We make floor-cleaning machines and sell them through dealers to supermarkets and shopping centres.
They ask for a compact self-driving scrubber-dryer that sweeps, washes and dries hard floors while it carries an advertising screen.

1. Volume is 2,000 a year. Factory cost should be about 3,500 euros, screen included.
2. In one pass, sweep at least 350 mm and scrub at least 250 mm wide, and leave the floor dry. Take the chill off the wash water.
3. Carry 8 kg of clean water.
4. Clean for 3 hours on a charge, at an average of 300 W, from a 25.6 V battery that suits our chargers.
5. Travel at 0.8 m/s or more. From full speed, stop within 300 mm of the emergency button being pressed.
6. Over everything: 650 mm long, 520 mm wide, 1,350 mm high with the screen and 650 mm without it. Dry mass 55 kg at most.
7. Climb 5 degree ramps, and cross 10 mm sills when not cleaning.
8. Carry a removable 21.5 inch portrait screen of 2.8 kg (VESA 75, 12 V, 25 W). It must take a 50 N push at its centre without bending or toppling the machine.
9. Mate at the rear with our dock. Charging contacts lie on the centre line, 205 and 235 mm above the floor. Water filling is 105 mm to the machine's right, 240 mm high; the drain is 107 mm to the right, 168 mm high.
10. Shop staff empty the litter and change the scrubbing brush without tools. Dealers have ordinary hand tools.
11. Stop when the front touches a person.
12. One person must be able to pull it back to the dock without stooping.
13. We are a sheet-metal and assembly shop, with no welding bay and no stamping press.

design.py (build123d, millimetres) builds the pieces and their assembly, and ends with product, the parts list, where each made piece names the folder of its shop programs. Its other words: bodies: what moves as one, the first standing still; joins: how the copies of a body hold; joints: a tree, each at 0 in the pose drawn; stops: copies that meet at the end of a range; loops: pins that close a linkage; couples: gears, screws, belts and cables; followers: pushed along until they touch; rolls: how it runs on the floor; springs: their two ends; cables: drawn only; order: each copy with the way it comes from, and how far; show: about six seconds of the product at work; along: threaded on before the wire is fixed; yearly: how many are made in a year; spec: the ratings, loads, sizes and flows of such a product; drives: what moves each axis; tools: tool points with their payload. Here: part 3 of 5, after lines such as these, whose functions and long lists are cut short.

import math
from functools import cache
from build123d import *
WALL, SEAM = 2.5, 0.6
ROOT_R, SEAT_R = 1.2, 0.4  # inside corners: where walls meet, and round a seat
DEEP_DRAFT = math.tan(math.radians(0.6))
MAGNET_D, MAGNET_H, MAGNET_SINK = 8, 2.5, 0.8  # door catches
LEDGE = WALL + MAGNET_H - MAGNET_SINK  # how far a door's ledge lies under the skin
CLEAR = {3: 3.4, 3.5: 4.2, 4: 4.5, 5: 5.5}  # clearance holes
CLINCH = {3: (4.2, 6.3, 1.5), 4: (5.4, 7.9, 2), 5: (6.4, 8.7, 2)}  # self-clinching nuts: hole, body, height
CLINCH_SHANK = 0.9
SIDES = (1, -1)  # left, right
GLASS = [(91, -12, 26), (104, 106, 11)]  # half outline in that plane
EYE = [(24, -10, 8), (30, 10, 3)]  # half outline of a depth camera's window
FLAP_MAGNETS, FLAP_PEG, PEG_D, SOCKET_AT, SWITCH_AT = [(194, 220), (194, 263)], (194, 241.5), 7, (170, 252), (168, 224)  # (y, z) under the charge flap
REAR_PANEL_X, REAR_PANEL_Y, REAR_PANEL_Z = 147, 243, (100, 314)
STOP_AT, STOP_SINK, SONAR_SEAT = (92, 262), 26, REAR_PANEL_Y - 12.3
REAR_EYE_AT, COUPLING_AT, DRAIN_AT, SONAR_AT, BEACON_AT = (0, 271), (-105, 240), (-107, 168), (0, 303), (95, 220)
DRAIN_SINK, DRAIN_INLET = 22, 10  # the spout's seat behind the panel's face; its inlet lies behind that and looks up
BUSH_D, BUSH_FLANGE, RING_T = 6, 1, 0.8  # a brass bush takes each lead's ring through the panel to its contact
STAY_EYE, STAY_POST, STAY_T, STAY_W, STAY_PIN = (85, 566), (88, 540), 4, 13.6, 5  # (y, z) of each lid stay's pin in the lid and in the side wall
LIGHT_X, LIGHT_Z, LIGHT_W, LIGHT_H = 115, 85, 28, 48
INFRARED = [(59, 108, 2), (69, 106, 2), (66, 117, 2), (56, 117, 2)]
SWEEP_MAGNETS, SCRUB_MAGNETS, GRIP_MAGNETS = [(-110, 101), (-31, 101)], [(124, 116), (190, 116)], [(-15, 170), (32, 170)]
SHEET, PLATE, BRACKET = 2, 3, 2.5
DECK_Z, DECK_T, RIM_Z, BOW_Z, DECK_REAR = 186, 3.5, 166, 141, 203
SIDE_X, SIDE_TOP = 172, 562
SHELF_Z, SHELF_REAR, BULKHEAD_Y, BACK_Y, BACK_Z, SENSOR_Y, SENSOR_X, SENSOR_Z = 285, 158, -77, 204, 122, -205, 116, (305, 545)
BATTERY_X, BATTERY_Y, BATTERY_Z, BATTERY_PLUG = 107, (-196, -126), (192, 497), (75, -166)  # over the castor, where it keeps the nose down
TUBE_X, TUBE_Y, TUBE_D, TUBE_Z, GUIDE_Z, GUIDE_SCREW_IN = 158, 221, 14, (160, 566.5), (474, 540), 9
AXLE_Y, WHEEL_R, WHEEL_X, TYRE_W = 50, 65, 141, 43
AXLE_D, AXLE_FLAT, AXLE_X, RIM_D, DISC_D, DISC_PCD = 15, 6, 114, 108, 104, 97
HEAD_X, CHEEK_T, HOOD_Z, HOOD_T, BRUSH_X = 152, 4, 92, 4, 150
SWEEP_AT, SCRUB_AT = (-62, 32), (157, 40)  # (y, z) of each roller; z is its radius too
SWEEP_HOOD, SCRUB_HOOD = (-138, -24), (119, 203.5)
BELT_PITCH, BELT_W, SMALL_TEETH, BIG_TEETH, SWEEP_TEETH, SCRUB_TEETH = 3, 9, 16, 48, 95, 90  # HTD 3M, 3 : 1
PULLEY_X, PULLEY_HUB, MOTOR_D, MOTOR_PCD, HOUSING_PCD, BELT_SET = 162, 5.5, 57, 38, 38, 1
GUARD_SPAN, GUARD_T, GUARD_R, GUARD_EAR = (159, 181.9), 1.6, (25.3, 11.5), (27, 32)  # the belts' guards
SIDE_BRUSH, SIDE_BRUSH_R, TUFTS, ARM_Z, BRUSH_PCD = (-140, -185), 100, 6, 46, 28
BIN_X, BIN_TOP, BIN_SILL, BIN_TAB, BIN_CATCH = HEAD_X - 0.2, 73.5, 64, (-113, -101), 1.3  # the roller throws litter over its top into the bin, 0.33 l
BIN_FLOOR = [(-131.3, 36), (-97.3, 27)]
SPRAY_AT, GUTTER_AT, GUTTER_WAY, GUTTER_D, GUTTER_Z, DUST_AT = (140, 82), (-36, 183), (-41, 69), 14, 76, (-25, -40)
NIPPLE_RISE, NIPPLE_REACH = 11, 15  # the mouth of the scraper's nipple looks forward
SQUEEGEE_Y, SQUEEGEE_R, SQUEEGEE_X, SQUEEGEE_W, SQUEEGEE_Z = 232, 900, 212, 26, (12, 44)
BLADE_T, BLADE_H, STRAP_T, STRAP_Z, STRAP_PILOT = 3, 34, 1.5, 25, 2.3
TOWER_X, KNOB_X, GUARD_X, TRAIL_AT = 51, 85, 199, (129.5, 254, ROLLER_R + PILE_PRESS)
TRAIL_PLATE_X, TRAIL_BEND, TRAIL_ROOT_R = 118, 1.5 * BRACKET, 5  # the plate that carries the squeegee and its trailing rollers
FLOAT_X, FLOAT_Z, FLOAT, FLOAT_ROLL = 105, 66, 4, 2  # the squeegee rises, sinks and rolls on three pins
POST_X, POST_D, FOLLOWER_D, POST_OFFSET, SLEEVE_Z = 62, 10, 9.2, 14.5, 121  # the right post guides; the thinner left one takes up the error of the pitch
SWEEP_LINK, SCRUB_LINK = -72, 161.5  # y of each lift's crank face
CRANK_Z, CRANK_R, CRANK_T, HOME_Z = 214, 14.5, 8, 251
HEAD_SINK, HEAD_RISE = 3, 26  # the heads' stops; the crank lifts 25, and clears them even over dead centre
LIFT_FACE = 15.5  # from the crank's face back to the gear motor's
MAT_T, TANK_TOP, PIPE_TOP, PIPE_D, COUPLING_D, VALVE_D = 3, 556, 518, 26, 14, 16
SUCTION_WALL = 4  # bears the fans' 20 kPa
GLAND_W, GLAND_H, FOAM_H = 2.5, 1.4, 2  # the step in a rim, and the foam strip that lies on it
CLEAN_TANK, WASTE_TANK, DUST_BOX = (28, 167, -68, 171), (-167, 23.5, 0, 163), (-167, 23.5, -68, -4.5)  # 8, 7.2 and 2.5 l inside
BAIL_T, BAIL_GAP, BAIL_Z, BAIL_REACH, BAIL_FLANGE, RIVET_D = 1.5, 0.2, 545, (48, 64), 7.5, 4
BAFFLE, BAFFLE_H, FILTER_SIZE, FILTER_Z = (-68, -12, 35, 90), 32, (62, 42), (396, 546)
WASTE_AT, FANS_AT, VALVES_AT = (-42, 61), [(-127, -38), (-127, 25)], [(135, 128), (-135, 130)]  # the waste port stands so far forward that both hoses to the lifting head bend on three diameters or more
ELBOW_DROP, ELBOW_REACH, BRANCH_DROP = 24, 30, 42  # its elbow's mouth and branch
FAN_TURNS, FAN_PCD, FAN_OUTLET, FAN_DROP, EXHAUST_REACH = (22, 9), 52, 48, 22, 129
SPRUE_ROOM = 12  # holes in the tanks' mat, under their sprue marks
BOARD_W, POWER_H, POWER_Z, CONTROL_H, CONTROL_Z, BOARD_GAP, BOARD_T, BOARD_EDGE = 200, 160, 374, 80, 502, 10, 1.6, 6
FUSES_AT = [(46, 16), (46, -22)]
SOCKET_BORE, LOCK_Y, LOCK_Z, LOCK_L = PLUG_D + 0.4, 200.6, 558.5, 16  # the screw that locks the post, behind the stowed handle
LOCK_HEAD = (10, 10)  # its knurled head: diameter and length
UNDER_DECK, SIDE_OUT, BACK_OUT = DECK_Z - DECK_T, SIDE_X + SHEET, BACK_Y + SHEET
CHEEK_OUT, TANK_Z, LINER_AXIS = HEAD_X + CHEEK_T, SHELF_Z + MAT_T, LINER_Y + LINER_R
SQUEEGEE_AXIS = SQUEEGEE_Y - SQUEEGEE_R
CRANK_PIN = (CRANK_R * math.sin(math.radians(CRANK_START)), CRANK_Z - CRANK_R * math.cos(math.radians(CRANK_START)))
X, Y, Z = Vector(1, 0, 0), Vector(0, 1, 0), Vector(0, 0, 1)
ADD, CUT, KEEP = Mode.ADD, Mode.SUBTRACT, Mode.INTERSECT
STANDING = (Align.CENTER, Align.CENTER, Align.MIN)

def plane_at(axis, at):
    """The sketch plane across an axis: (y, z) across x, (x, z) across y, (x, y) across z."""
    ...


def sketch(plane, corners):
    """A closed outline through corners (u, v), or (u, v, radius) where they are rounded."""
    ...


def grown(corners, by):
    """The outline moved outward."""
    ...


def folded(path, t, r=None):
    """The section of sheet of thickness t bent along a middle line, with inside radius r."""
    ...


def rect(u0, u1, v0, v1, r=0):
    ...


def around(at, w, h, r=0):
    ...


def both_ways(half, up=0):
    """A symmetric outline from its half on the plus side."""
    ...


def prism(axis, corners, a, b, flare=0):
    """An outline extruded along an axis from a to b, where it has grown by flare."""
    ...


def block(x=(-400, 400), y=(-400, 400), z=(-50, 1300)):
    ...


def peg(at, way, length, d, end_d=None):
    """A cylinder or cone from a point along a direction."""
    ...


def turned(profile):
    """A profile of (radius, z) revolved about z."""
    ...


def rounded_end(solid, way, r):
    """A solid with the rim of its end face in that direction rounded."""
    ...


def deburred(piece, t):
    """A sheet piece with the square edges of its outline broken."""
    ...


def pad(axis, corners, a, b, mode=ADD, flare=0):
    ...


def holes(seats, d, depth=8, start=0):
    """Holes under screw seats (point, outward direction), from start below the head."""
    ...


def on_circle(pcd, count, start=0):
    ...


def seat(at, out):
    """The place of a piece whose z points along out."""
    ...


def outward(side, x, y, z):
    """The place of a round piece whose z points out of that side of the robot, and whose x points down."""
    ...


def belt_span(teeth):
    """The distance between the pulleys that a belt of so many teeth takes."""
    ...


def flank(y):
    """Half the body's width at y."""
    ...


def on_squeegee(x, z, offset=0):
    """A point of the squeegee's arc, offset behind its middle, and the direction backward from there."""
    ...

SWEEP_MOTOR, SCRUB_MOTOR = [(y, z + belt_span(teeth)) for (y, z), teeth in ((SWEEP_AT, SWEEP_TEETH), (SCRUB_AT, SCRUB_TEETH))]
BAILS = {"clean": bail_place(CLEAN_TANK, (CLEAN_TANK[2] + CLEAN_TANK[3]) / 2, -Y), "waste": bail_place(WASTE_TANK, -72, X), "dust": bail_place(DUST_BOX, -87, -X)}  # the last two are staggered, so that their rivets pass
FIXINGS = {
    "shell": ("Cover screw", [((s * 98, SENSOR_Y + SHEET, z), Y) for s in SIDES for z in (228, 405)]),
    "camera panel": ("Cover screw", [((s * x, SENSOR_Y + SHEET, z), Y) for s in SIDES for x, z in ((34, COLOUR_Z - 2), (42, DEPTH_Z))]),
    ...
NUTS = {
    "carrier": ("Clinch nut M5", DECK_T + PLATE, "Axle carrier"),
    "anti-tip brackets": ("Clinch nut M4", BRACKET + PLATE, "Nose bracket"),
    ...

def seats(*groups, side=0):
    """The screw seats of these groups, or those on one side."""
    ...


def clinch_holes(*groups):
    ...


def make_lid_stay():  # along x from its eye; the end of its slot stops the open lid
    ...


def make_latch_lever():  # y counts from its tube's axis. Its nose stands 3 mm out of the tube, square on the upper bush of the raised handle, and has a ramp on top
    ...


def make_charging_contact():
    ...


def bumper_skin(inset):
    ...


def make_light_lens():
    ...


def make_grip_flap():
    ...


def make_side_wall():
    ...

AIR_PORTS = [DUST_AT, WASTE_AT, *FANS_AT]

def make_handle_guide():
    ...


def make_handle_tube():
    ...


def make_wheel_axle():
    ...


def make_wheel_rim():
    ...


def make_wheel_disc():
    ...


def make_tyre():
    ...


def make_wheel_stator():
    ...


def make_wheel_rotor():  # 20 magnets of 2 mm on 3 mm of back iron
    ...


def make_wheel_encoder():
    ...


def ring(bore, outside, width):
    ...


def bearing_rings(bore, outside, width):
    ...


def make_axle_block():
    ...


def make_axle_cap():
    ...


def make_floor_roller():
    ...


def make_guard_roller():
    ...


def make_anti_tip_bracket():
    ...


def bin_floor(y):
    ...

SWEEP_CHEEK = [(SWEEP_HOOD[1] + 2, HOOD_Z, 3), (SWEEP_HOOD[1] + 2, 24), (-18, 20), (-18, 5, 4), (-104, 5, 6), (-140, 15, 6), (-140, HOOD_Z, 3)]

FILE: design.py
SCRUB_CHEEK = [(SCRUB_HOOD[1], HOOD_Z, 3), (SCRUB_HOOD[1], 52, 3), (188, 42, 8), (176, 12, 14), (136, 12, 14), (SCRUB_HOOD[0], 50, 14), (SCRUB_HOOD[0], HOOD_Z, 3)]


def cheek(name, outline, at, side, motor=None):
    """The end plate of a head: on the right it carries the motor, on the left it comes off to free the roller."""
    with BuildPart() as plate:
        pad("x", outline, side * HEAD_X, side * CHEEK_OUT)
        if motor:
            y, z, r = *motor, MOTOR_D / 2
            pad("x", [(y - r, HOOD_Z - 5), (y + r, HOOD_Z - 5), (y + r, z + r, r), (y - r, z + r, r)], side * HEAD_X, side * CHEEK_OUT)
            with BuildSketch(plane_at("x", side * HEAD_X)):  # slots, along which the motor is set to tension the belt
                with Locations((y, z)):
                    SlotCenterToCenter(2 * BELT_SET, 22.4, rotation=90)
                    with Locations(*on_circle(MOTOR_PCD, 4, 45)):
                        SlotCenterToCenter(2 * BELT_SET, CLEAR[4], rotation=90)
            extrude(amount=side * CHEEK_T, mode=CUT)
        holes([((side * CHEEK_OUT, *at), X * side)], 27.3, CHEEK_T)
        holes(seats(f"{name} housings", side=side), 3, CHEEK_T, 3)
        holes(seats(f"{name} cheek", f"{name} idler", side=side), CLEAR[4], CHEEK_T)
        if motor:
            holes(seats(f"{name} guard"), 3, CHEEK_T, GUARD_SPAN[0] - CHEEK_OUT)
        if name == "sweep":
            holes(seats("sweep rollers", side=side), 4, CHEEK_T)
            pad("x", rect(BIN_TAB[0] - 0.2, BIN_TAB[1] + 0.2, BIN_TOP - 3, BIN_TOP + BIN_CATCH + 0.8) if motor else bin_window(), -200, 200, CUT)
        elif motor:
            holes([((-CHEEK_OUT, *SPRAY_AT), -X)], CLEAR[5], CHEEK_T)
        else:  # a notch that passes over the spray bar's elbow, so that the water line stays shut when the roller is changed
            pad("x", rect(SPRAY_AT[0] - 6.8, SPRAY_AT[0] + 6.8, SPRAY_AT[1] - 6.8, HOOD_Z + 20, 6.8), -200, 200, CUT)
    return plate.part


def make_sweep_cheek():  # its front corner is cut away for the side brush
    return cheek("sweep", SWEEP_CHEEK[:4] + [(-88, 5, 6), (-104, 14, 10), (-140, 24, 6), SWEEP_CHEEK[-1]], SWEEP_AT, -1, SWEEP_MOTOR)


def make_sweep_idler_plate():
    return cheek("sweep", SWEEP_CHEEK, SWEEP_AT, 1)


def make_scrub_cheek():
    return cheek("scrub", SCRUB_CHEEK, SCRUB_AT, -1, SCRUB_MOTOR)


def make_scrub_idler_plate():
    return cheek("scrub", SCRUB_CHEEK, SCRUB_AT, 1)


ROLLER_SEAT_R, ROLLER_SEAT = 10.98, (0.5, 6.5)  # for a 6900 bearing


def make_bearing_housing(stock=0):  # z runs outward from the cheek's inner face
    with BuildPart() as housing:
        revolve(sketch(Plane.XZ, [(ROLLER_SEAT_R - stock, ROLLER_SEAT[0]), (13.45, 0.5), (13.5, CHEEK_T), (23, CHEEK_T), (23, CHEEK_T + 3), (13.5, CHEEK_T + 3), (13, 8.5), (9, 8.5), (9, ROLLER_SEAT[1]), (ROLLER_SEAT_R - stock * 1.3, ROLLER_SEAT[1])]), Axis.Z)
        holes([((u, v, CHEEK_T + 3), Z) for u, v in on_circle(HOUSING_PCD, 3, 180)], CLEAR[3], 3)
    return housing.part


STUB_IN, STUB_COLLAR, STUB_FLAT, DRIVE_END, IDLER_END, END_PLAY = 26, 2.5, 5, 29, 9, 0.4
STUB_R = 5.005  # ground, k5


def stub_ends(end):
    return [(5.2, -STUB_IN), (5.98, 0.8 - STUB_IN), (5.98, END_PLAY), (6.75, END_PLAY), (6.75, STUB_COLLAR)], [(4.5, end), (STUB_R, end - 0.5), (STUB_R, STUB_COLLAR)]

def stub_flats(end):
    """Height, shoulder and open end of the flat for the roller, and of that for the pulley."""
    return [(STUB_FLAT, END_PLAY, -STUB_IN)] + [(4.5, PULLEY_X - BRUSH_X - 1, end)] * (end == DRIVE_END)


def stub(end):
    """A shaft end whose flat drives the roller's core; z runs outward from the roller's end."""
    inner, outer = stub_ends(end)
    with BuildPart() as shaft:
        revolve(sketch(Plane.XZ, [(0, -STUB_IN), *inner, *outer[::-1], (0, end)]), Axis.Z)
        add([block(x=(height, 20), z=span) for height, *span in stub_flats(end)], mode=CUT)
    return shaft.part


def make_drive_stub():
    return stub(DRIVE_END)


def make_idler_stub():
    return stub(IDLER_END)


def roller_sockets():
    return [peg((0, 0, s * BRUSH_X), -Z * s, STUB_IN + 1, 12.1) - block(x=(STUB_FLAT + 0.1, 20), z=(-200, 200)) for s in SIDES]


def make_sweeping_roller():
    r = SWEEP_AT[1]
    with BuildPart() as roller:
        with BuildSketch() as section:  # a core with two rubber vanes and two rows of bristles
            Circle(16)
            Rectangle(2 * r - 0.2, 3)
            Rectangle(2, 2 * r - 4)
        add(Solid.extrude_linear_with_rotation(section.sketch.face().moved(Pos(0, 0, -BRUSH_X)), (0, 0, 0), (0, 0, 2 * BRUSH_X), 180))
        add(roller_sockets(), mode=CUT)
    return roller.part


def make_scrubbing_roller():
    with BuildPart() as roller:
        Cylinder(SCRUB_AT[1], 2 * BRUSH_X)
        fillet(roller.edges().filter_by(GeomType.CIRCLE), 4)
        add(roller_sockets(), mode=CUT)
    return roller.part


def pulley(teeth, bore, hub):  # HTD 3M
    r = teeth * BELT_PITCH / (2 * math.pi) - 0.38
    with BuildPart() as wheel:
        with BuildSketch(Plane.XY.offset(PULLEY_HUB + 1)):
            Circle(r)
            with PolarLocations(r - 0.3, teeth):
                Circle(0.95, mode=CUT)
        extrude(amount=BELT_W + 1)
        with Locations((0, 0, PULLEY_HUB), (0, 0, PULLEY_HUB + BELT_W + 2)):
            Cylinder(r + 2.2, 1, align=STANDING)
        Cylinder(hub / 2, PULLEY_HUB, align=STANDING)
        Cylinder(bore / 2, 60, mode=CUT)
        holes([((0, 0, PULLEY_HUB / 2), -X)], 3, hub)
    return wheel.part


def belt(teeth):  # HTD 3M, round the large pulley at the origin and the small one on +x
    big, small = (n * BELT_PITCH / (2 * math.pi) for n in (BIG_TEETH, SMALL_TEETH))
    span = belt_span(teeth)
    slope = math.asin((big - small) / span)
    with BuildPart() as loop:
        with BuildSketch(Plane.XY.offset(-BELT_W / 2)):
            for more, mode in ((0.8, ADD), (-0.38, CUT)):
                with BuildLine():
                    a, b = (Vector(x + (r + more) * math.sin(slope), (r + more) * math.cos(slope)) for x, r in ((0, big), (span, small)))
                    Line(a, b)
                    ThreePointArc(b, (span + small + more, 0), (b.X, -b.Y))
                    Line((b.X, -b.Y), (a.X, -a.Y))
                    ThreePointArc((a.X, -a.Y), (-big - more, 0), a)
                make_face(mode=mode)
            along = (b - a).normalized()
            runs = [a + along * k * BELT_PITCH for k in range(3, int((b - a).length / BELT_PITCH) - 1)]
            with Locations(*runs, *[(p.X, -p.Y) for p in runs]):  # the teeth of the free runs
                Circle(0.9)
        extrude(amount=BELT_W)
    return loop.part


def guard_room(at, motor, inset):
    """A belt's guard as one solid, round both pulleys."""
    (y, z), (big, small), span = at, GUARD_R, motor[1] - at[1]
    slope = math.asin((big - small) / span)
    half = [(big * (1 + math.sin(slope)) / math.cos(slope), -big, big), (small * (1 - math.sin(slope)) / math.cos(slope), span + small, small)]
    outline = [(y + u, v, r) for u, v, r in both_ways(half, z)]
    return rounded_end(prism("x", grown(outline, GUARD_T - inset), inset - GUARD_SPAN[1], -CHEEK_OUT if inset else -GUARD_SPAN[0], 0.25), -X, 1.5 * GUARD_T - inset)


def belt_guard(name, at, motor):
    with BuildPart() as guard:
        add(guard_room(at, motor, 0))
        for p, _ in seats(f"{name} guard"):
            pad("x", around((p.Y - math.copysign(1, p.Y - at[0]), p.Z), 11, 10, 2), -CHEEK_OUT, -GUARD_SPAN[0])
        add(guard_room(at, motor, GUARD_T), mode=CUT)
        holes(seats(f"{name} guard"), CLEAR[3], GUARD_SPAN[0] - CHEEK_OUT)
    return guard.part


def make_sweep_belt_guard():
    return belt_guard("sweep", SWEEP_AT, SWEEP_MOTOR)


def make_scrub_belt_guard():
    return belt_guard("scrub", SCRUB_AT, SCRUB_MOTOR)


def roller_motor(length):  # its face on z = 0, the shaft toward +z
    with BuildPart() as case:
        revolve(sketch(Plane.XZ, [(3.05, 2), (11, 2), (11, 0), (MOTOR_D / 2, 0, 2), (MOTOR_D / 2, -length, 3), (0, -length), (0, -12), (3.05, -12)]), Axis.Z)
        holes([((u, v, 0), Z) for u, v in on_circle(MOTOR_PCD, 4, 45)], 4, 7)
    return case.part


def motor_shaft(d, inside, out, flat_from, tapped=0):
    with BuildPart() as shaft:
        add(peg((0, 0, -inside), Z, inside + out, d))
        add(block(x=(d / 2 - d / 8, 20), z=(flat_from, out)), mode=CUT)
        if tapped:
            holes([((0, 0, out), Z)], tapped, 10)
    return shaft.part


def bin_section(top=BIN_TOP):
    """Its rear wall follows the roller up to the sill."""
    return [(-132, top), *((y, z, 3) for y, z in BIN_FLOOR), (-97, 42, 3), (-84, BIN_SILL, 3), (-83.8, top)]


def bin_window():
    """The opening in the idler plate: the bin lies on its lower edge, and has room to be lifted over its catch."""
    (y0, z0), (y1, z1) = BIN_FLOOR
    return [(y, z + 0.5 * math.hypot(y1 - y0, z1 - z0) / (y1 - y0), r) for y, z, r in grown(bin_section(BIN_TOP + BIN_CATCH), 0.5)]


def bin_skin(inset):
    ends = [(-BIN_X, BIN_TOP + 8), (1 - BIN_X, 20), (CHEEK_OUT - 1, 20), (CHEEK_OUT, BIN_TOP + 8)]
    return prism("x", grown(bin_section(BIN_TOP + 2 * inset), -inset), -200, 200) & prism("y", grown(ends, -inset), -200, 0)


def bin_mouth():
    return prism("y", both_ways([(BRUSH_X - 8, BIN_SILL, 3), (BRUSH_X - 6, 90)]), -92, -78)


def make_trash_bin():  # a drawer: with the left door off, it is lifted over its catch and drawn out
    (front, rear), middle = BIN_TAB, sum(BIN_TAB) / 2
    with BuildPart() as tub:
        add(bin_skin(0))
        pad("z", [(1 - BIN_X, front), (-HEAD_X - 1, front), (-CHEEK_OUT, front + 2), (-CHEEK_OUT, rear - 2), (-HEAD_X - 1, rear), (1 - BIN_X, rear)], BIN_TOP - 3, BIN_TOP)  # the tab that lies in the far cheek
        pull = [(CHEEK_OUT - 1, BIN_TOP), (CHEEK_OUT + 16, BIN_TOP), (CHEEK_OUT + 15.7, BIN_TOP - 14), (CHEEK_OUT + 14, BIN_TOP - 14), (CHEEK_OUT + 13.7, BIN_TOP - 2.5), (CHEEK_OUT - 1, BIN_TOP - 2.5)]
        add(prism("y", pull, middle - 15, middle + 15) & prism("x", [(middle - 14, BIN_TOP), (middle + 14, BIN_TOP), (middle + 13, BIN_TOP - 15), (middle - 13, BIN_TOP - 15)], 0, 200))
        catch = [(y, bin_floor(y) + up) for y, up in ((-120, 0.5), (-120, -BIN_CATCH), (-108, -BIN_CATCH), (-108, 0.5))]
        pad("x", catch, HEAD_X - 3, HEAD_X - 0.3)
        add([bin_skin(2), bin_mouth()], mode=CUT)
    return tub.part


def lip_section():
    rear = SWEEP_HOOD[1]
    return [(rear + 7, 14), (rear - 4, 14, 2), (rear - 9, 2), (rear - 6.8, 2), (rear - 2.6, 11.5), (rear + 7, 11.5)]


def make_mouth_lip():
    with BuildPart() as lip:
        pad("x", lip_section(), -BRUSH_X, BRUSH_X)
        holes(seats("mouth lip"), CLEAR[3], WALL)
    return lip.part


def make_brush_arm():
    (x, y), wall = SIDE_BRUSH, SWEEP_HOOD[0] - BRACKET / 2
    with BuildPart() as arm:
        pad("x", folded([(y - 20, ARM_Z - BRACKET / 2), (wall, ARM_Z - BRACKET / 2), (wall, 73)], BRACKET), x - 20, x + 20)
        pad("z", [(x - 20, y - 20, 16), (x + 20, y - 20, 16), (x + 20, 0), (x - 10, 0), (x - 10, y + 34), (x - 20, y + 20)], 30, 80, KEEP)
        holes([((x, y, ARM_Z), Z)], 14.4, BRACKET)
        holes(seats("brush motor"), CLEAR[3], BRACKET)
        holes(seats("brush arm"), CLEAR[4], BRACKET)
    return arm.part


def make_brush_motor():
    with BuildPart() as case:
        revolve(sketch(Plane.XZ, [(3.05, 2), (7, 2), (7, 0), (18, 0), (18, -26), (17.5, -26), (17.5, -62, 2), (0, -62), (0, -12), (3.05, -12)]), Axis.Z)
        holes([((u, v, 0), Z) for u, v in on_circle(BRUSH_PCD, 4, 45)], 3, 6)
    return case.part


def make_side_brush():
    with BuildPart() as brush:
        revolve(sketch(Plane.XZ, [(1.7, 18), (20, 18), (20, 30, 5), (8, 39), (3.02, 39), (3.02, 24), (1.7, 24)]), Axis.Z)
        add(block((2.27, 4), (-3, 3), (24, 39)))
        path = Edge.make_spline([(16, 0, 25), (23, 0, 14), (32, 0, 6), (60, 0, 2.4), (SIDE_BRUSH_R, 0, 1.5)])
        tuft = Solid.sweep(Face(Wire.make_circle(1.4, Plane(origin=path @ 0, z_dir=path % 0))), Wire([path]))
        add([tuft.moved(Rot(0, 0, 360 * k / TUFTS + 15)) for k in range(TUFTS)])
    return brush.part


def make_brush_ring():
    return ring(CLEAR[3], 34, 1)


PORT_SHOULDER, PORT_RING, PORT_CORD, PORT_GROOVE_W, PORT_GROOVE_R, PORT_LAND_R = 5, 21.5, 2.5, 3.15, 10.85, PIPE_D / 2 - 0.3  # 16 % of squeeze


def make_port_spigot(grooved=True):  # it reaches into a tank's standpipe, and carries the O-ring that seals there
    with BuildPart() as spigot:
        revolve(sketch(Plane.XZ, [(9.3, 0), (17, 0), (17, 2), (PORT_LAND_R + 0.05, 2), (PORT_LAND_R - 0.04, 10.8), (PORT_LAND_R - 0.7, 12), (9.15, 12)]), Axis.Z)
        if grooved:
            add(turned(rect(PORT_GROOVE_R, 15, PORT_SHOULDER, PORT_SHOULDER + PORT_GROOVE_W)), mode=CUT)
    return spigot.part


def make_hose_spigot():  # for a 25 mm hose
    with BuildPart() as spigot:
        revolve(sketch(Plane.XZ, [(10.4, -2), (12.45, -2), (12.45, 0), (17, 0), (17, 2), (12.7, 2), (12.3, 26), (10, 26)]), Axis.Z)
    return spigot.part


SPRAY_END, SPRAY_HOLES = HEAD_X + 8, range(-135, 136, 30)
SPRAY_AIM = Vector(0, SCRUB_AT[0] - SPRAY_AT[0], SCRUB_AT[1] - SPRAY_AT[1]).normalized()


def make_spray_bar():
    with BuildPart() as bar:
        with BuildSketch(Plane.YZ.offset(-HEAD_X)):
            Circle(4)
            Circle(2, mode=CUT)
        extrude(amount=HEAD_X + SPRAY_END)
        holes([((-HEAD_X, 0, 0), -X)], 5, 11)
        holes([((x, 0, 0), -SPRAY_AIM) for x in SPRAY_HOLES], 1.2, 5)
    return bar.part


def make_scraper():  # the roller comes up from the floor behind, under this roof, whose edge lies 1 mm deep in the pile; what it wrings out is sucked from the chamber, and the spray bar follows
    wall, roof = SCRUB_HOOD[1] - 3.5 - SHEET / 2, GUTTER_Z + SHEET / 2
    edge = SCRUB_AT[0] + math.sqrt((SCRUB_AT[1] - 1) ** 2 - (GUTTER_Z - SCRUB_AT[1]) ** 2)
    with BuildPart() as scraper:
        pad("x", folded([(edge, roof), (wall, roof), (wall, 56)], SHEET), 0.2 - HEAD_X, HEAD_X - 0.2)
        holes([((*GUTTER_AT, GUTTER_Z), -Z)], GUTTER_D + 0.2, SHEET)
        clinch_holes("squeegee plate")
    return scraper.part


def pipe_bend(d, start, height, reach, r):
    """A round bar that runs along z from start, and turns at a height to run along y."""
    with BuildPart() as bend:
        with BuildLine(Plane.YZ):
            FilletPolyline((0, start), (0, height), (reach, height), radius=r)
        with BuildSketch(Plane.XY.offset(start)):
            Circle(d / 2)
        sweep()
    return bend.part


def make_hose_nipple():  # its tube reaches through the scraper's roof
    path = GUTTER_Z - HOOD_Z, NIPPLE_RISE, -NIPPLE_REACH, 8
    with BuildPart() as nipple:
        add([pipe_bend(GUTTER_D - 0.1, *path), peg((0, 0, 0), Z, 2, GUTTER_D + 6)])
        add(pipe_bend(GUTTER_D - 3, *path), mode=CUT)
    return nipple.part


def arc_band(profile, half):
    """A profile of (offset behind the squeegee's middle, z) swept along its arc, to x = half each way."""
    turn = math.degrees(math.asin(half / SQUEEGEE_R))
    start = Plane(Location((0, SQUEEGEE_AXIS, 0), (0, 0, 90 - turn)) * Plane.XZ.location)
    return Solid.revolve(sketch(start, [(SQUEEGEE_R + c[0], *c[1:]) for c in profile]), 2 * turn, Axis((0, SQUEEGEE_AXIS, 0), Z))


def towers(inset):
    high = SQUEEGEE_Z[1] + 28
    both = [prism("z", grown(around(tuple(on_squeegee(s * TOWER_X, 0)[0]), 26, 18, 5), -inset), SQUEEGEE_Z[1] - 5, high - inset, -0.7) for s in SIDES]
    return [rounded_end(tower, Z, ROOT_R) for tower in both] if inset > WALL / 2 else both


RISER_Z = 110


@cache
def carrier_skin(inset):
    (low, top), half = SQUEEGEE_Z, SQUEEGEE_W / 2 - inset
    lean, edge = DEEP_DRAFT * (top - low), 2 - inset / 2
    shoulder = [(half - lean, top - inset, 1.5)] if inset > WALL else [(half - lean, top - inset - edge), (half - lean - edge, top - inset)]  # round inside, chamfered outside
    body = arc_band(both_ways([(half + DEEP_DRAFT * inset, low - inset), *shoulder]), SQUEEGEE_X + 5)
    body &= prism("y", both_ways([(SQUEEGEE_X - 2 - inset, 0), (SQUEEGEE_X - 3 - inset, top + 5)]), 150, 300)
    return body + towers(inset * 0.8) + peg((0, SQUEEGEE_Y, top - 6), Z, RISER_Z - top + 6 + inset, 24.8 - inset * 1.6, 23 - inset * 1.8)


def insert_seats():
    return [(Vector(p.X, p.Y, SQUEEGEE_Z[1]), Z) for p, _ in seats("squeegee", "guard rollers")]


def carrier_moulding():
    with BuildPart() as carrier:
        add(carrier_skin(0))
        add(carrier_skin(3), mode=CUT)
        add([peg(p - Z * 9, Z, 7, 10.6, 11) for p, _ in insert_seats()])
        holes(insert_seats(), 6, 10)
        add([peg(p - out * (BLADE_T + STRAP_T + 4) - Z * 4, Z, SQUEEGEE_Z[1] - STRAP_Z + 2, 5.9, 6.3) for p, out in seats("front strap", "rear strap")])  # for the straps' screws
    return carrier.part


def make_squeegee_carrier():
    with BuildPart() as carrier:
        add(carrier_moulding())
        holes(seats("front strap", "rear strap"), STRAP_PILOT, 8, BLADE_T + STRAP_T - 0.5)
    return carrier.part


def squeegee_layer(way, start, t):
    """Where a blade or strap lies, as offsets from the squeegee's middle."""
    return sorted(way * (SQUEEGEE_W / 2 + d) for d in (start, start + t))


def arc_cut(x0, x1, z0, z1):
    return arc_band(rect(-30, 30, z0, z1), (x1 - x0) / 2).rotate(Axis((0, SQUEEGEE_AXIS, 0), Z), -math.degrees(math.asin((x0 + x1) / 2 / SQUEEGEE_R)))


def blade(way):
    with BuildPart() as strip:
        add(arc_band(rect(*squeegee_layer(way, 0, BLADE_T), 0, BLADE_H), SQUEEGEE_X))
        holes(seats("front strap" if way < 0 else "rear strap"), CLEAR[3], 6)
        if way < 0:  # notches that let air and water in
            add([arc_cut(x - 3, x + 3, -1, 6) for x in range(-180, 181, 60)], mode=CUT)
    return strip.part


def strap(way):
    with BuildPart() as strip:
        add(arc_band(rect(*squeegee_layer(way, BLADE_T, STRAP_T), 11, SQUEEGEE_Z[1] - 2), SQUEEGEE_X - 8))
        add([arc_cut(s * 181 - 9, s * 181 + 9, 0, BLADE_H + 1) for s in SIDES], mode=CUT)
        holes(seats("front strap" if way < 0 else "rear strap"), CLEAR[3], 3, -0.5)
    return strip.part


def make_front_blade():
    return blade(-1)


def make_rear_blade():
    return blade(1)


def make_front_strap():
    return deburred(strap(-1), STRAP_T)


def make_rear_strap():
    return deburred(strap(1), STRAP_T)


def make_squeegee_plate():  # it hangs in slots, so that the blades lie on the floor by their own 10 N, and the head's weight is left to the roller
    wall, deck, (x, y, z) = SCRUB_HOOD[1] + 0.2 + BRACKET / 2, SQUEEGEE_Z[1] + BRACKET / 2, TRAIL_AT
    top = BACK_Z - HEAD_RISE - FLOAT  # when the robot rears onto the trailing rollers, the back wall stands on this edge
    with BuildPart() as plate:
        pad("x", folded([(wall, top), (wall, deck), (y + 9, deck)], BRACKET, TRAIL_BEND), -TRAIL_PLATE_X, TRAIL_PLATE_X)
        pad("y", folded([(-x + BRACKET / 2, z - 7), (-x + BRACKET / 2, deck), (x - BRACKET / 2, deck), (x - BRACKET / 2, z - 7)], BRACKET, TRAIL_BEND), y - 10, y + 9)
        fillet([e for e in plate.edges().filter_by(Axis.Z) if math.dist((abs(e.center().X), e.center().Y), (TRAIL_PLATE_X, y - 10)) < 0.01], TRAIL_ROOT_R)
        pad("z", both_ways([(72, 219, 3), (72, 243), (108, 270)]), 40, 50, CUT)
        for p, _ in seats("squeegee plate"):
            w = 7 if p.X else 6.3
            pad("y", around((p.X, p.Z), w, 6 + 2 * FLOAT, w / 2), wall - 2, wall + 2, CUT)
        holes(seats("squeegee"), CLEAR[5], BRACKET)
        holes(seats("trailing rollers"), 5, BRACKET)
    return plate.part


# ---------------------------------------------------------------- the lifts; y counts from the crank's face

POST_GROOVE = DECK_Z + 1 + HEAD_SINK - HOOD_Z  # the head may sink into its brush, or a hollow of the floor
POST_L = POST_GROOVE + 4


def post(d):
    r = d / 2 - 0.02
    with BuildPart() as rod:
        profile = [(0, 0), (r, 0), (r, POST_GROOVE), (4, POST_GROOVE), (4, POST_GROOVE + 1.1), (r, POST_GROOVE + 1.1), (r, POST_L - 0.8), (r - 0.8, POST_L), (0, POST_L)]
        revolve(sketch(Plane.XZ, profile), Axis.Z)
        holes([((0, 0, 0), -Z)], 5, 10)
    return rod.part


def make_guide_post():
    return post(POST_D)


def make_follower_post():
    return post(FOLLOWER_D)


def lift_seats(group):
    return [(p - Y * SCRUB_LINK, out) for p, out in seats(f"scrub {group}")]


def make_lift_bracket():
    wall, foot = BRACKET / 2 - LIFT_FACE, DECK_Z + BRACKET / 2
    with BuildPart() as bracket:
        pad("x", folded([(wall - 22, foot), (wall, foot), (wall, HOME_Z + 7)], BRACKET), -22, 44)
        pad("y", [(44, CRANK_Z + 24), (44, 300), (12, 300), (12, HOME_Z + 7)], -20, 0, CUT)
        pad("y", [(-22, CRANK_Z + 15), (-22, 300), (-8, 300), (-8, HOME_Z + 7)], -20, 0, CUT)  # room for the squeegee's hose
        holes([((0, 0, CRANK_Z), Y)], 14, 20)
        holes(lift_seats("lift motor"), CLEAR[4], BRACKET)
        holes(lift_seats("lift foot"), CLEAR[3.5], BRACKET)
        holes(lift_seats("home sensor"), CLEAR[3], BRACKET)
    return bracket.part


CRANK_THREADS = {5: [((CRANK_R, 0, 0), Z)], 4: [((-11, 0, -CRANK_T / 2), -X)]}


def crank_outline():
    """About z, with the pin's place on +x and a D-hole for the 8 mm shaft."""
    with BuildSketch() as outline:
        with Locations((CRANK_R / 2 - 1.5, 0)):
            SlotOverall(CRANK_R + 19, 19)
        with BuildSketch(mode=CUT):
            Circle(4.05)
            with Locations((-5.05, 0)):
                Rectangle(4, 10, mode=CUT)
    return outline.sketch.face()


def make_lift_crank():
    with BuildPart() as crank:
        extrude(crank_outline(), amount=CRANK_T, dir=-Z)
        for d, spots in CRANK_THREADS.items():
            holes(spots, d, CRANK_T + 0.5)
    return crank.part


YOKE_X = (-6, 23)


def make_lift_yoke():  # the crank pin lifts the head by the top of the window; at work the pin stands lower, and the head lies on the floor by its own weight
    wall, (left, right), lintel, shoulder = 0.5 + PLATE / 2, YOKE_X, CRANK_PIN[1] + 3, UNDER_DECK - HEAD_RISE
    with BuildPart() as yoke:
        pad("x", folded([(-22, HOOD_Z + PLATE / 2), (wall, HOOD_Z + PLATE / 2), (wall, lintel + 6)], PLATE), left, right)
        pad("y", rect(left - 7, right + 7, shoulder - 12, shoulder, 2), 0.5, 0.5 + PLATE)  # shoulders that stop under the deck
        pad("y", rect(left + 4.5, right - 4.5, lintel - HEAD_RISE - HEAD_SINK - 7.5, lintel, 1.5), -1, 5, CUT)
        holes(lift_seats("yoke"), CLEAR[4], PLATE)
    return yoke.part


def make_lift_motor():  # worm gear motor 58 x 40: its face on z = 0, the motor toward -x
    with BuildPart() as case:
        pad("z", rect(-40, 18, -20, 20, 3), -33, 0)
        add([peg((-40, 0, -16.5), -X, 52, 31.5), peg((0, 0, 0), Z, 1, 13)])
        holes([((0, 0, 1), Z)], 8.1, 21)
        holes([((x, s * 15, 0), Z) for x in (-35, 13) for s in SIDES], 4, 6.5)
    return case.part


# ---------------------------------------------------------------- tanks


def tank_room(size, inset, over=0):
    high = TANK_TOP + over - TANK_Z - inset
    return prism("z", grown(rect(*size, 14), over * DEEP_DRAFT - inset), TANK_TOP + over, TANK_Z + inset, -high * DEEP_DRAFT)


def standpipe(at, wall, top):
    """A pipe moulded into a tank's floor: its bore, or with wall its outside."""
    return peg((*at, TANK_Z), Z, top - TANK_Z, PIPE_D + 2 * wall, PIPE_D + 2 * wall - 2 * DEEP_DRAFT * (top - TANK_Z))


TANKS = {"clean": (CLEAN_TANK, WALL, [], VALVES_AT[:1]), "waste": (WASTE_TANK, SUCTION_WALL, [WASTE_AT, FANS_AT[1]], VALVES_AT[1:]), "dust": (DUST_BOX, SUCTION_WALL, [DUST_AT, FANS_AT[0]], [])}


def tank_sprue(size):
    """Where a tank is gated: in the middle of its floor."""
    return (size[0] + size[1]) / 2, (size[2] + size[3]) / 2


def gland(size, by=0):
    """The outline of the step in a rim."""
    return grown(rect(*size, 14), GLAND_W - SUCTION_WALL + by)


def tub_moulding(size, wall, pipes, valves):
    with BuildPart() as tub:
        add(tank_room(size, 0))
        add(tank_room(size, wall, 1), mode=CUT)
        for at in pipes:
            add(standpipe(at, 2, PIPE_TOP))
            add([standpipe(at, 0, PIPE_TOP + 1), peg((*at, TANK_Z), Z, 1.5, PIPE_D + 1.6, PIPE_D - 0.1)], mode=CUT)
        if pipes:
            pad("z", gland(size), TANK_TOP, TANK_TOP - GLAND_H, CUT, -0.03)
        for at in valves:
            add(peg((*at, TANK_Z), Z, wall, VALVE_D + 0.2, VALVE_D + 0.3), mode=CUT)
    return tub.part


def tank(name):
    with BuildPart() as tub:
        add(tub_moulding(*TANKS[name]))
        holes(seats(f"{name} bail"), RIVET_D, 8)
    return tub.part


def bail_heights(name):
    """Above a bail's rivets: its tank's cap, and the underside of its bar, whose bends lie on the cap's edges."""
    cap = TANK_TOP + TANKS[name][1] - BAIL_Z
    return cap, cap + BAIL_T / 2


def bail_swing(name):
    """How far a bail swings, until its flange lies on the other half of the cap."""
    cap, under = bail_heights(name)
    tip = Vector(BAIL_REACH[0] - 2 * BAIL_T, under + BAIL_FLANGE)
    return math.floor(10 * (180 - math.degrees(math.asin(cap / tip.length)) - tip.get_angle(X))) / 10


def bail(name):  # it lies folded over the cap, and swings up to lift the tank by
    (near, far), wide, under = BAIL_REACH, BAILS[name][1] + BAIL_T / 2, bail_heights(name)[1]
    bar, eye = under + BAIL_T / 2, 1.5 * RIVET_D + 0.5
    with BuildPart() as handle:
        pad("x", folded([(-wide, -8), (-wide, bar), (wide, bar), (wide, -8)], BAIL_T), -8, far)
        pad("y", [(-eye, -eye, eye), (far, -eye, 8), (far, bar + 2), (near, bar + 2), (near, eye, 3), (-eye, eye, eye)], -200, 200, KEEP)
        pad("y", folded([(near + 4, bar), (near - 1.5 * BAIL_T, bar), (near - 1.5 * BAIL_T, under + BAIL_FLANGE)], BAIL_T), 12 - wide, wide - 12)  # the fingers bear on this flange
        holes([((0, 200, 0), Y)], RIVET_D + 0.2, 400)
    return handle.part


def make_clean_tank_bail():
    return bail("clean")


def make_waste_tank_bail():
    return bail("waste")


def make_dust_box_bail():
    return bail("dust")


def cap_seal(size):  # drawn free: the suction pulls the cap down onto the rim, and so squeezes the foam by 30 %
    low = TANK_TOP - GLAND_H
    with BuildPart() as strip:
        pad("z", gland(size, -0.03), low, low + FOAM_H)
        pad("z", gland(size, -GLAND_W), low, low + FOAM_H, CUT)
    return strip.part


def tank_cap(size, wall, pipes, _):
    with BuildPart() as cap:
        pad("z", rect(*size, 14), TANK_TOP + wall, TANK_TOP, flare=0.05)
        plug = grown(rect(*size, 14), -wall - 0.3)
        add(prism("z", plug, TANK_TOP, TANK_TOP - 7, -0.2) - prism("z", grown(plug, -2), TANK_TOP, TANK_TOP - 7, 0.15))
        middle = ((size[0] + size[1]) / 2, (size[2] + size[3]) / 2 + 6)
        pad("z", around(middle, 50, 2), TANK_TOP + 1, TANK_TOP + wall + 6, flare=-0.15)  # a rib to lift it by
        if WASTE_AT in pipes:  # a baffle keeps the inlet's spray from the fan's pipe
            x0, x1, y0, y1 = BAFFLE
            pad("z", [(x0 - 1.2, y1), (x0 - 1.2, y0 - 1.2), (x1, y0 - 1.2), (x1, y0 + 1.2), (x0 + 1.2, y0 + 1.2), (x0 + 1.2, y1)], TANK_TOP, TANK_TOP - BAFFLE_H, flare=-0.35)
        if not pipes:
            holes([((middle[0], middle[1] + 20, TANK_TOP), -Z)], 2, wall)  # the vent
    return cap.part


def make_clean_tank():
    return tank("clean")


def make_waste_tank():
    return tank("waste")


def make_dust_box():
    return tank("dust")


def make_clean_tank_cap():
    return tank_cap(*TANKS["clean"])


def make_waste_tank_cap():
    return tank_cap(*TANKS["waste"])


def make_dust_box_cap():
    return tank_cap(*TANKS["dust"])


def make_shelf_gasket():  # the mat that the tanks stand on
    with BuildPart() as mat:
        pad("z", rect(-SIDE_X + 8, SIDE_X - 8, CLEAN_TANK[2] - 1, SHELF_REAR - 1, 8), SHELF_Z, TANK_Z)
        for spots, d in ((AIR_PORTS, 35), (VALVES_AT, 24), ([tank_sprue(size) for size, *_ in TANKS.values()], SPRUE_ROOM)):
            holes([((*at, TANK_Z), Z) for at in spots], d, MAT_T)
        holes(seats("fans"), 7, MAT_T, -MAT_T)
    return mat.part


# ---------------------------------------------------------------- boards and bought units


def board(height, *pegs):
    with BuildPart() as pcb:
        with BuildSketch():
            RectangleRounded(BOARD_W, height, 3)
            with GridLocations(BOARD_W / 2 - BOARD_EDGE, height - 2 * BOARD_EDGE, 3, 2):
                Circle(1.6, mode=CUT)
        extrude(amount=BOARD_T)
        for at in pegs:
            holes([((*at, BOARD_T), Z)], 2.4, BOARD_T)
    return pcb.part


def make_power_board():
    return board(POWER_H, *FUSES_AT)


def make_control_board():
    return board(CONTROL_H)


def make_battery():
    (front, rear), (low, top) = BATTERY_Y, BATTERY_Z
    with BuildPart() as pack:
        pad("z", rect(-BATTERY_X, BATTERY_X, front, rear, 6), low, top)
        for s in SIDES:  # feet, and the ribs that guide it in the sensor frame
            add([prism("z", rect(s * x - 6, s * x + 6, front + 6, rear - 6), DECK_Z + SHEET, low) for x in (54, 96)])
            add([block((s * 58, s * 70), (SENSOR_Y + SHEET + 0.5, front), (low + 28, top)), block((s * (BATTERY_X - 1), s * (SENSOR_X - SHEET - 0.5)), (front + 2, front + 12), (low + 28, top))])
        pad("z", around((0, (front + rear) / 2), 100, 54, 10), top - 22, top, CUT)
        pad("z", around((0, (front + rear) / 2), 102, 16), top - 5, top)  # its handle
        pad("z", around(BATTERY_PLUG, 30, 16, 3), top - 10, top, CUT)  # its socket
    return pack.part


def make_suction_fan():  # its inlet on z = 0, its outlet toward +x
    with BuildPart() as fan:
        revolve(sketch(Plane.XZ, [(0, 0), (31, 0), (31, -36, 1), (24, -38), (24, -70, 3), (0, -70)]), Axis.Z)
        add(peg((0, 0, -FAN_DROP), X, FAN_OUTLET, 25))
        add([peg((0, 0, 0), -Z, 33, 26), peg((0, 0, -FAN_DROP), X, FAN_OUTLET, 21)], mode=CUT)
        holes([((u, v, 0), Z) for u, v in on_circle(FAN_PCD, 2, -45)], 3, 6)
    return fan.part


def make_dust_filter():  # it hangs round the fan's standpipe, on a cross that lies on the pipe's end; 0.25 m2 of pleats
    (low, top), seal = (z - PIPE_TOP for z in FILTER_Z), PIPE_D + 4 - 2 * DEEP_DRAFT * (FILTER_Z[0] - TANK_Z)
    with BuildPart() as cartridge:
        pad("z", around((0, 0), *FILTER_SIZE, 12), low, top)
        add([peg((0, 0, low), Z, 10, seal), peg((0, 0, low + 10), Z, top - low - 14, 33)], mode=CUT)
        add([prism("z", around((0, 0), *size), 0, top - 1) for size in ((36, 2), (2, 36))])
    return cartridge.part


def on_foot(span, body):
    """A unit on a foot with two screw holes."""
    with BuildPart() as unit:
        pad("z", around((0, 0), 24, 2 * span + 12, 4), 0, 3)
        add(body)
        holes([((0, s * span, 3), Z) for s in SIDES], CLEAR[3.5], 3)
    return unit.part


def make_pump():
    return on_foot(33, [block((-17, 17), (-26, -2), (2, 38)), peg((0, -2, 20), Y, 28, 28), *(peg((s * 8, -14, 38), Z, 10, 6.5) for s in SIDES)])


def make_heater():
    return on_foot(45, [prism("y", rect(-19, 19, 2, 44, 10), -38, 38), *(peg((0, s * 28, 44), Z, 10, 6.5) for s in SIDES)])


def make_solenoid_valve():
    return on_foot(24, [block((-12, 12), (-16, 16), (2, 20)), peg((0, 0, 20), Z, 26, 24), peg((-22, 0, 12), X, 44, 6.5)])


def unit(*profile):
    with BuildPart() as part:
        revolve(sketch(Plane.XZ, list(profile)), Axis.Z)
    return part.part


def make_hose_elbow():
    with BuildPart() as elbow:
        path = SHEET, -ELBOW_DROP, ELBOW_REACH, 18
        add([pipe_bend(25, *path), peg((0, 0, 0), -Z, 2, 34), peg((0, 0, -10), -Z, BRANCH_DROP - 10, GUTTER_D)])
        add([pipe_bend(21, *path), peg((0, 0, -10), -Z, BRANCH_DROP - 10, GUTTER_D - 3)], mode=CUT)
    return elbow.part


def make_push_in_elbow():  # for 8 mm tubes: one along z, one toward -x
    with BuildPart() as elbow:
        add([peg((0, 0, 0), Z, 19, 13), peg((0, 0, 12), -X, 18, 12)])
        holes([((0, 0, 0), -Z)], 7.91, 8)
        holes([((0, 0, 0), -Z)], 5, 14)
        holes([((-18, 0, 12), -X)], 5, 18)
    return elbow.part


def make_line_laser():  # its flange's face on z = 0
    with BuildPart() as laser:
        pad("z", around((0, 0), 54, 16, 2), -4.5, 0)
        pad("z", around((0, 0), 45.6, 9.6, 2), 0, WALL)
    return laser.part


def make_lidar():
    with BuildPart() as lidar:
        revolve(sketch(Plane.XZ, [(0, 0), (22, 0), (22, 31), (20.5, 31), (20.5, 45, 3), (0, 45)]), Axis.Z)
        holes([((s * 14, 0, 0), -Z) for s in SIDES], 3, 6)
    return lidar.part


def make_depth_camera():  # its back on z = 0
    with BuildPart() as camera:
        pad("z", rect(-33, 33, -12, 17, 3), 0, 14)
        pad("z", both_ways(EYE), 14, 17)
        holes([((s * 20, 13, 0), -Z) for s in SIDES], 3, 7)
    return camera.part


def make_front_camera():
    with BuildPart() as camera:
        pad("z", around((0, 0), 50, 24, 3), 0, 10)
        add(turned([(0, 10), (7.7, 10), (7.7, 27), (6, 27), (5.5, 25.5), (0, 26.5)]))
        holes([((s * 20, 0, 0), -Z) for s in SIDES], 3, 6)
    return camera.part


def board_camera(span, d, reach):
    """A camera on a carrier plate with a screw hole at each end; its back on z = 0."""
    with BuildPart() as camera:
        pad("z", around((0, 0), 2 * span + 10, 24, 3), 0, SHEET)
        add(turned([(0, SHEET), (d / 2, SHEET), (d / 2, reach), (d / 2 - 1.5, reach), (0, reach + 0.8)]))
        holes([((s * span, 0, 0), -Z) for s in SIDES], CLEAR[3.5], SHEET)
    return camera.part


def make_touchscreen():
    with BuildPart() as screen:
        pad("z", both_ways(GLASS), -1.5, 0)
        pad("z", rect(-82, 82, -1, 98, 1), -6, -1.5)
        pad("z", rect(-80, 80, 0, 99, 0.5), -0.2, 0, CUT)
    return screen.part


def make_computer():
    with BuildPart() as computer:
        pad("z", around((0, 0), 124, 76, 4), 0, 18)
        with GridLocations(8, 0, 13, 1):
            with Locations((0, 0, 18)):
                Box(2, 70, 14, align=STANDING)
        holes([((s * 55, v * 30, 0), -Z) for s in SIDES for v in SIDES], 3, 6)
    return computer.part


def make_wheel_driver():
    with BuildPart() as driver:
        pad("z", around((0, 0), 160, 56, 3), 0, 3)
        pad("z", around((0, 0), 134, 56, 3), 3, 28)
        holes([((s * 74, v * 20, 3), Z) for s in SIDES for v in SIDES], CLEAR[3], 3)
    return driver.part


def make_speaker():
    with BuildPart() as speaker:
        pad("z", around((0, 0), 66, 20, 4), 0, 16)
        pad("z", around((0, 0), 40, 14, 6), 14, 16, CUT)
        holes([((s * 28, 0, 0), -Z) for s in SIDES], 3, 6)
    return speaker.part


def make_home_sensor():
    with BuildPart() as sensor:
        pad("z", rect(-6, 6, -13, 5, 1), 0, 12)
        holes([((0, 0, 0), -Z)], 3, 6)
    return sensor.part


def slab(w, h, t):
    with BuildPart() as part:
        pad("z", around((0, 0), w, h, 1), 0, t)
    return part.part

def make_stop_button():  # 22 mm panel button; the collar seats on z = 0
    with BuildPart() as button:
        revolve(sketch(Plane.XZ, [(0, -20), (11, -20), (11, 0), (14.7, 0), (14.7, 11), (10, 11), (10, 17), (15, 17), (15, 33, 5), (0, 34)]), Axis.Z)
        pad("z", around((0, 0), 18, 9, 1), -44, -20)
    return button.part


def make_main_switch():  # round rocker switch for a 20 mm hole; the bezel seats on z = 0
    r = 9.85
    with BuildPart() as body:
        revolve(sketch(Plane.XZ, [(0, -14), (r, -14), (r, 0), (11.5, 0), (11.5, 2, 1), (0, 2)]), Axis.Z)
        pad("y", both_ways([(r - 0.2, -13), (r + 0.9, -2.9), (r + 0.15, -0.8)]), -2.5, 2.5)  # its sprung wings
        Sphere(8.5, mode=CUT)
        add([block((-2.4, 2.4), (s * 3.1, s * 3.9), (-22, -13.5)) for s in SIDES])
    return body.part


def make_main_switch_rocker():
    with BuildPart() as rocker:
        Sphere(8.3)
        pad("x", [(-9, -4), (9, -4), (9, 1.8), (0, 1.8), (-9, 5)], -9, 9, KEEP)
    return rocker.part


def make_ring_terminal():  # the lead leaves along +x
    with BuildPart() as terminal:
        add([peg((0, 0, 0), Z, RING_T, 6.6), block((0, 5.5), (-1.7, 1.7), (0, RING_T)), peg((4.7, 0, 2), X, 1, 4), peg((5.5, 0, 2), X, 10.5, 4.9)])
        holes([((0, 0, RING_T), Z)], 3.2, RING_T)
    return terminal.part


def make_contact_bush():  # its end bears on the contact, on z = 0
    return unit((1.6, 0), (BUSH_D / 2, 0), (BUSH_D / 2, WALL), (4.5, WALL), (4.5, WALL + BUSH_FLANGE), (1.6, WALL + BUSH_FLANGE))


def panel_fitting(d, head_d, head_h, back, bore=0):
    """A fitting that goes into a panel's hole from the front and seats on z = 0."""
    return unit((bore / 2, -back), (d / 2, -back), (d / 2, 0), (head_d / 2, 0), (head_d / 2, head_h * 0.6), (head_d / 2 - 2, head_h * 0.6), (head_d / 2 - 2.5, head_h), (bore / 2, head_h))


def make_drain_spout():  # its check valve holds the waste tank's water back until the pump runs
    back = DRAIN_INLET + 6
    with BuildPart() as spout:
        add([panel_fitting(12, 18, 14, back, 7), peg((0, 0, -back), Z, 1.5, 8)])
        holes([((0, -6, -DRAIN_INLET), -Y)], 8, 4)
    return spout.part


# ---------------------------------------------------------------- standard parts


def screw(d, length, head_d, head_h, key=0, dome=True, point=0):
    with BuildPart() as part:
        tip = [(0, -length), (0.35 if point else d / 2 - 0.4, -length), (d / 2, -length + (point or 0.4))]
        head = [(head_d / 2, head_h * 0.3), (head_d * 0.4, head_h * 0.75), (head_d * 0.26, head_h)] if dome else [(head_d / 2, head_h - 0.4), (head_d / 2 - 0.4, head_h)]
        revolve(sketch(Plane.XZ, [*tip, (d / 2, 0), (head_d / 2, 0), *head, (0, head_h)]), Axis.Z)
        with BuildSketch(Plane.XY.offset(head_h)):
            if key:
                RegularPolygon(key / 2, 6, major_radius=False)
            else:
                Rectangle(head_d * 0.48, 0.8)
                Rectangle(0.8, head_d * 0.48)
        extrude(amount=-head_h * 0.55, mode=CUT)
    return part.part


# Shoulder screws: the shoulder's diameter and length, the thread's diameter and length, grams
PINS = {"Hinge pin": (4, 5, 3, 3, 1.4), "Stay pin": (STAY_PIN, 6, 4, 4, 2.6), "Crank pin": (6, 4, 5, 7, 3.6), "Guard pin": (6, 8, 5, 7, 4.5), "Roller pin": (6, 16, 4, 4, 6), "Roller bolt": (6, 16, 5, 10, 7),
        "Float pin": (6, 3, 4, 8, 3)}


def shoulder_screw(d, shoulder, thread_d, length, _):  # the shoulder seats on z = 0
    head_r, top = 0.8 * d, shoulder + 3
    with BuildPart() as part:
        revolve(sketch(Plane.XZ, [(0, -length), (thread_d / 2, -length), (thread_d / 2, 0), (d / 2, 0), (d / 2, shoulder), (head_r, shoulder), (head_r, top), (0, top)]), Axis.Z)
        with BuildSketch(Plane.XY.offset(top)):
            RegularPolygon(d / 4, 6, major_radius=False)
        extrude(amount=-2.2, mode=CUT)
    return part.part


def make_squeegee_knob():
    with BuildPart() as knob:
        add([peg((0, 0, -10), Z, 10, 5), peg((0, 0, 0), Z, 12, 13)])
        pad("y", rect(-15, 15, 6, 24, 5), -3.5, 3.5)
    return knob.part


def clinch_nut(d):  # its body stands on z = 0
    hole, body, high = CLINCH[d]
    return unit((d / 2, -CLINCH_SHANK), (hole / 2, -CLINCH_SHANK), (hole / 2, 0), (body / 2, 0), (body / 2, high), (d / 2, high))


def o_ring(bore, cord):
    with BuildPart() as part:
        Torus((bore + cord) / 2, cord / 2)
    return part.part


def set_screw(d, length):
    return unit((0, -length), (d / 2 - 0.4, -length), (d / 2, 0.4 - length), (d / 2, 0), (d / 4, 0), (d / 4, -length / 2), (0, -length / 2))


def rivet(grip):  # as set
    r = RIVET_D / 2
    head = [(3.5, 0), (2.9, 1.3), (1.7, 2.1), (0, 2.4)]
    return unit(*((u, -grip - v) for u, v in head[::-1]), (r, -grip), (r, 0), *head)


def make_infrared_sensor():  # a module whose face follows the left window in the bumper's scoop
    with BuildPart() as sensor:
        pad("y", grown(INFRARED, 2), -240, -211)
        add(bumper_skin(WALL), mode=KEEP)
    return sensor.part


def nut(d, flats, height):
    with BuildPart() as part:
        with BuildSketch():
            RegularPolygon(flats / 2, 6, major_radius=False)
            Circle(d / 2, mode=CUT)
        extrude(amount=height)
    return part.part


def panel_nut(d):
    return nut(d, d + 4, 3)


def make_thumb_screw():
    return unit((0, -16), (1.6, -16), (2, -15.6), (2, 0), (4, 0), (4, 6), (8, 6), (8, 9), (7.5, 9.5), (0, 9.5))


def make_lock_screw():  # turned by hand; its head seats on z = 0
    r, high = LOCK_HEAD[0] / 2, LOCK_HEAD[1]
    return unit((0, -LOCK_L), (2.1, -LOCK_L), (2.5, 0.4 - LOCK_L), (2.5, 0), (r, 0), (r, high - 0.5), (r - 0.5, high), (0, high))


def lock_nut(d, flats, body, height):
    with BuildPart() as part:
        add(nut(d, flats, body))
        revolve(sketch(Plane.XZ, [(d / 2, body), (0.47 * flats, body), (0.4 * flats, height), (d / 2, height)]), Axis.Z)
    return part.part


def make_post_bush():  # the flange stands on z = 0
    r = POST_D / 2
    return unit((r + 0.02, 1), (9, 1), (9, 0), (r + 1, 0), (r + 1, -8), (r + 0.02, -8))


def make_handle_bush():  # the flange stands on z = 0; slit, so that its barb passes the sheet's hole
    r, under = TUBE_D / 2, -SHEET - 0.1
    with BuildPart() as bush:
        revolve(sketch(Plane.XZ, [(r + 0.1, 1), (10, 1), (10, 0), (r + 0.98, 0), (r + 0.98, under), (r + 1.4, under), (r + 0.8, under - 2), (r + 0.1, under - 2)]), Axis.Z)
        add(block((-1.5, 1.5), (0, 12)), mode=CUT)
    return bush.part


def grommet(hole, bore, t, top, under, flange):  # the sheet lies under z = 0
    return unit((bore / 2, flange), (top / 2, flange, 0.4), (top / 2, 0), (hole / 2, 0), (hole / 2, -t), (under / 2, -t), (under / 2, -t - flange, 0.4), (bore / 2, -t - flange))


def make_post_clip():  # DIN 6799, 8 mm groove
    with BuildPart() as clip:
        add(ring(8, 16, 1))
        add(block((0, 10), (-3.3, 3.3), (0, 1)), mode=CUT)
    return clip.part


# ---------------------------------------------------------------- where the copies stand


def frame_at(origin, x, z):
    return Plane(origin=origin, x_dir=x, z_dir=z).location


def both_sides(y):
    """A piece of the left side, and the same piece turned about for the right."""
    return [Location(), Location((0, 2 * y, 0), (0, 0, 180))]


def places(kind):
    return [seat(p, out) for group, (piece, _) in FIXINGS.items() if piece == kind for p, out in seats(group)]


def nut_places(kind):
    return [seat(p - out * depth, -out) for group, (piece, depth, _) in NUTS.items() if piece == kind for p, out in seats(group)]


def magnet_places():
    """For each catch, left side first: the magnet in the door, then the one in the skirt."""
    spots = SWEEP_MAGNETS + SCRUB_MAGNETS + GRIP_MAGNETS
    return [seat((s * (flank(y) - LEDGE), y, z), X * s * way) for s in SIDES for y, z in spots for way in SIDES] + [seat((SIDE_OUT, *at), X) for at in FLAP_MAGNETS]


HUBS = [outward(s, WHEEL_X, AXLE_Y, WHEEL_R) for s in SIDES]
ROLLERS, MOTORS = (SWEEP_AT, SCRUB_AT), (SWEEP_MOTOR, SCRUB_MOTOR)
HOUSINGS = [outward(s, HEAD_X, *at) for at in ROLLERS for s in SIDES]
BELT_X, STAY_WAY = PULLEY_X + PULLEY_HUB + BELT_W / 2 + 1.5, (Vector(0, *STAY_POST) - Vector(0, *STAY_EYE)).normalized()
CRANK_WAY = Vector(CRANK_PIN[0], 0, CRANK_PIN[1] - CRANK_Z)
BRUSH_PLACE = frame_at((*SIDE_BRUSH, ARM_Z), X, -Z)
LIGHTS = [Location(), Location((0, 0, 2 * LIGHT_Z), (0, 180, 0))]
SMALL_WHEELS = seats("anti-tip rollers", "sweep rollers", "trailing rollers")
SWITCH_PLACE, LEAD_WAY = frame_at((SIDE_OUT, *SWITCH_AT), Y, X), (X + Z).normalized()
UNDER_SHELF, LEVELS_AT = SHELF_Z - SHEET, [(1, 70, 315), (-1, 50, 500), (1, 130, 537)]  # clean tank empty, waste tank full, clean tank full
FITTINGS = [((STOP_AT[0], REAR_PANEL_Y - STOP_SINK, STOP_AT[1]), 22), ((COUPLING_AT[0], REAR_PANEL_Y - 8, COUPLING_AT[1]), 20), ((DRAIN_AT[0], REAR_PANEL_Y - DRAIN_SINK, DRAIN_AT[1]), 12)]
STOP_PLACE, COUPLING_PLACE, DRAIN_PLACE = (frame_at(at, X, Y) for at, _ in FITTINGS)
BEHIND_PANEL, SOCKET_PLACE = Pos(0, 0, -WALL - 3), outward(1, SIDE_OUT, *SOCKET_AT)

if __name__ == "__main__":
    side_wall, guide, tube, contact, lens, grip_flap = make_side_wall(), make_handle_guide(), make_handle_tube(), make_charging_contact(), make_light_lens(), make_grip_flap()
    axle, rim, disc, tyre, stator, rotor, encoder = make_wheel_axle(), make_wheel_rim(), make_wheel_disc(), make_tyre(), make_wheel_stator(), make_wheel_rotor(), make_wheel_encoder()
    axle_block, axle_cap, anti_tip, floor_roller, guard_roller = make_axle_block(), make_axle_cap(), make_anti_tip_bracket(), make_floor_roller(), make_guard_roller()
    housing, drive_stub, idler_stub, spigot, guide_post, follower_post, clip = make_bearing_housing(), make_drive_stub(), make_idler_stub(), make_hose_spigot(), make_guide_post(), make_follower_post(), make_post_clip()
    lift_bracket, crank, yoke, lift_motor, home_sensor = make_lift_bracket(), make_lift_crank(), make_lift_yoke(), make_lift_motor(), make_home_sensor()
    (wheel_inner, wheel_outer), (roller_inner, roller_outer) = bearing_rings(15, 28, 7), bearing_rings(10, 22, 6)
    seal, magnet, pin, insert = ring(AXLE_D, 24, 4), unit(*rect(0, MAGNET_D / 2, 0, MAGNET_H)), ring(1.8, 3.08, 20), unit(*rect(2.5, 3, -8, 0))
    large_pulley, small_pulley, roller_shaft, lift_shaft = pulley(BIG_TEETH, 10, 24), pulley(SMALL_TEETH, 6, 13), motor_shaft(6, 11.5, 27.5, 9), motor_shaft(8, 20, 15, 5)
    post_bush, handle_bush, stay, port, port_ring, solenoid = make_post_bush(), make_handle_bush(), make_lid_stay(), make_port_spigot(), o_ring(PORT_RING, PORT_CORD), make_solenoid_valve()
    lever, latch_pin, socket_pin, contact_bush, terminal, short_rivet, long_rivet = make_latch_lever(), ring(1.2, 2.06, TUBE_D), ring(1.8, 3.08, 6), make_contact_bush(), make_ring_terminal(), rivet(4.5), rivet(6)
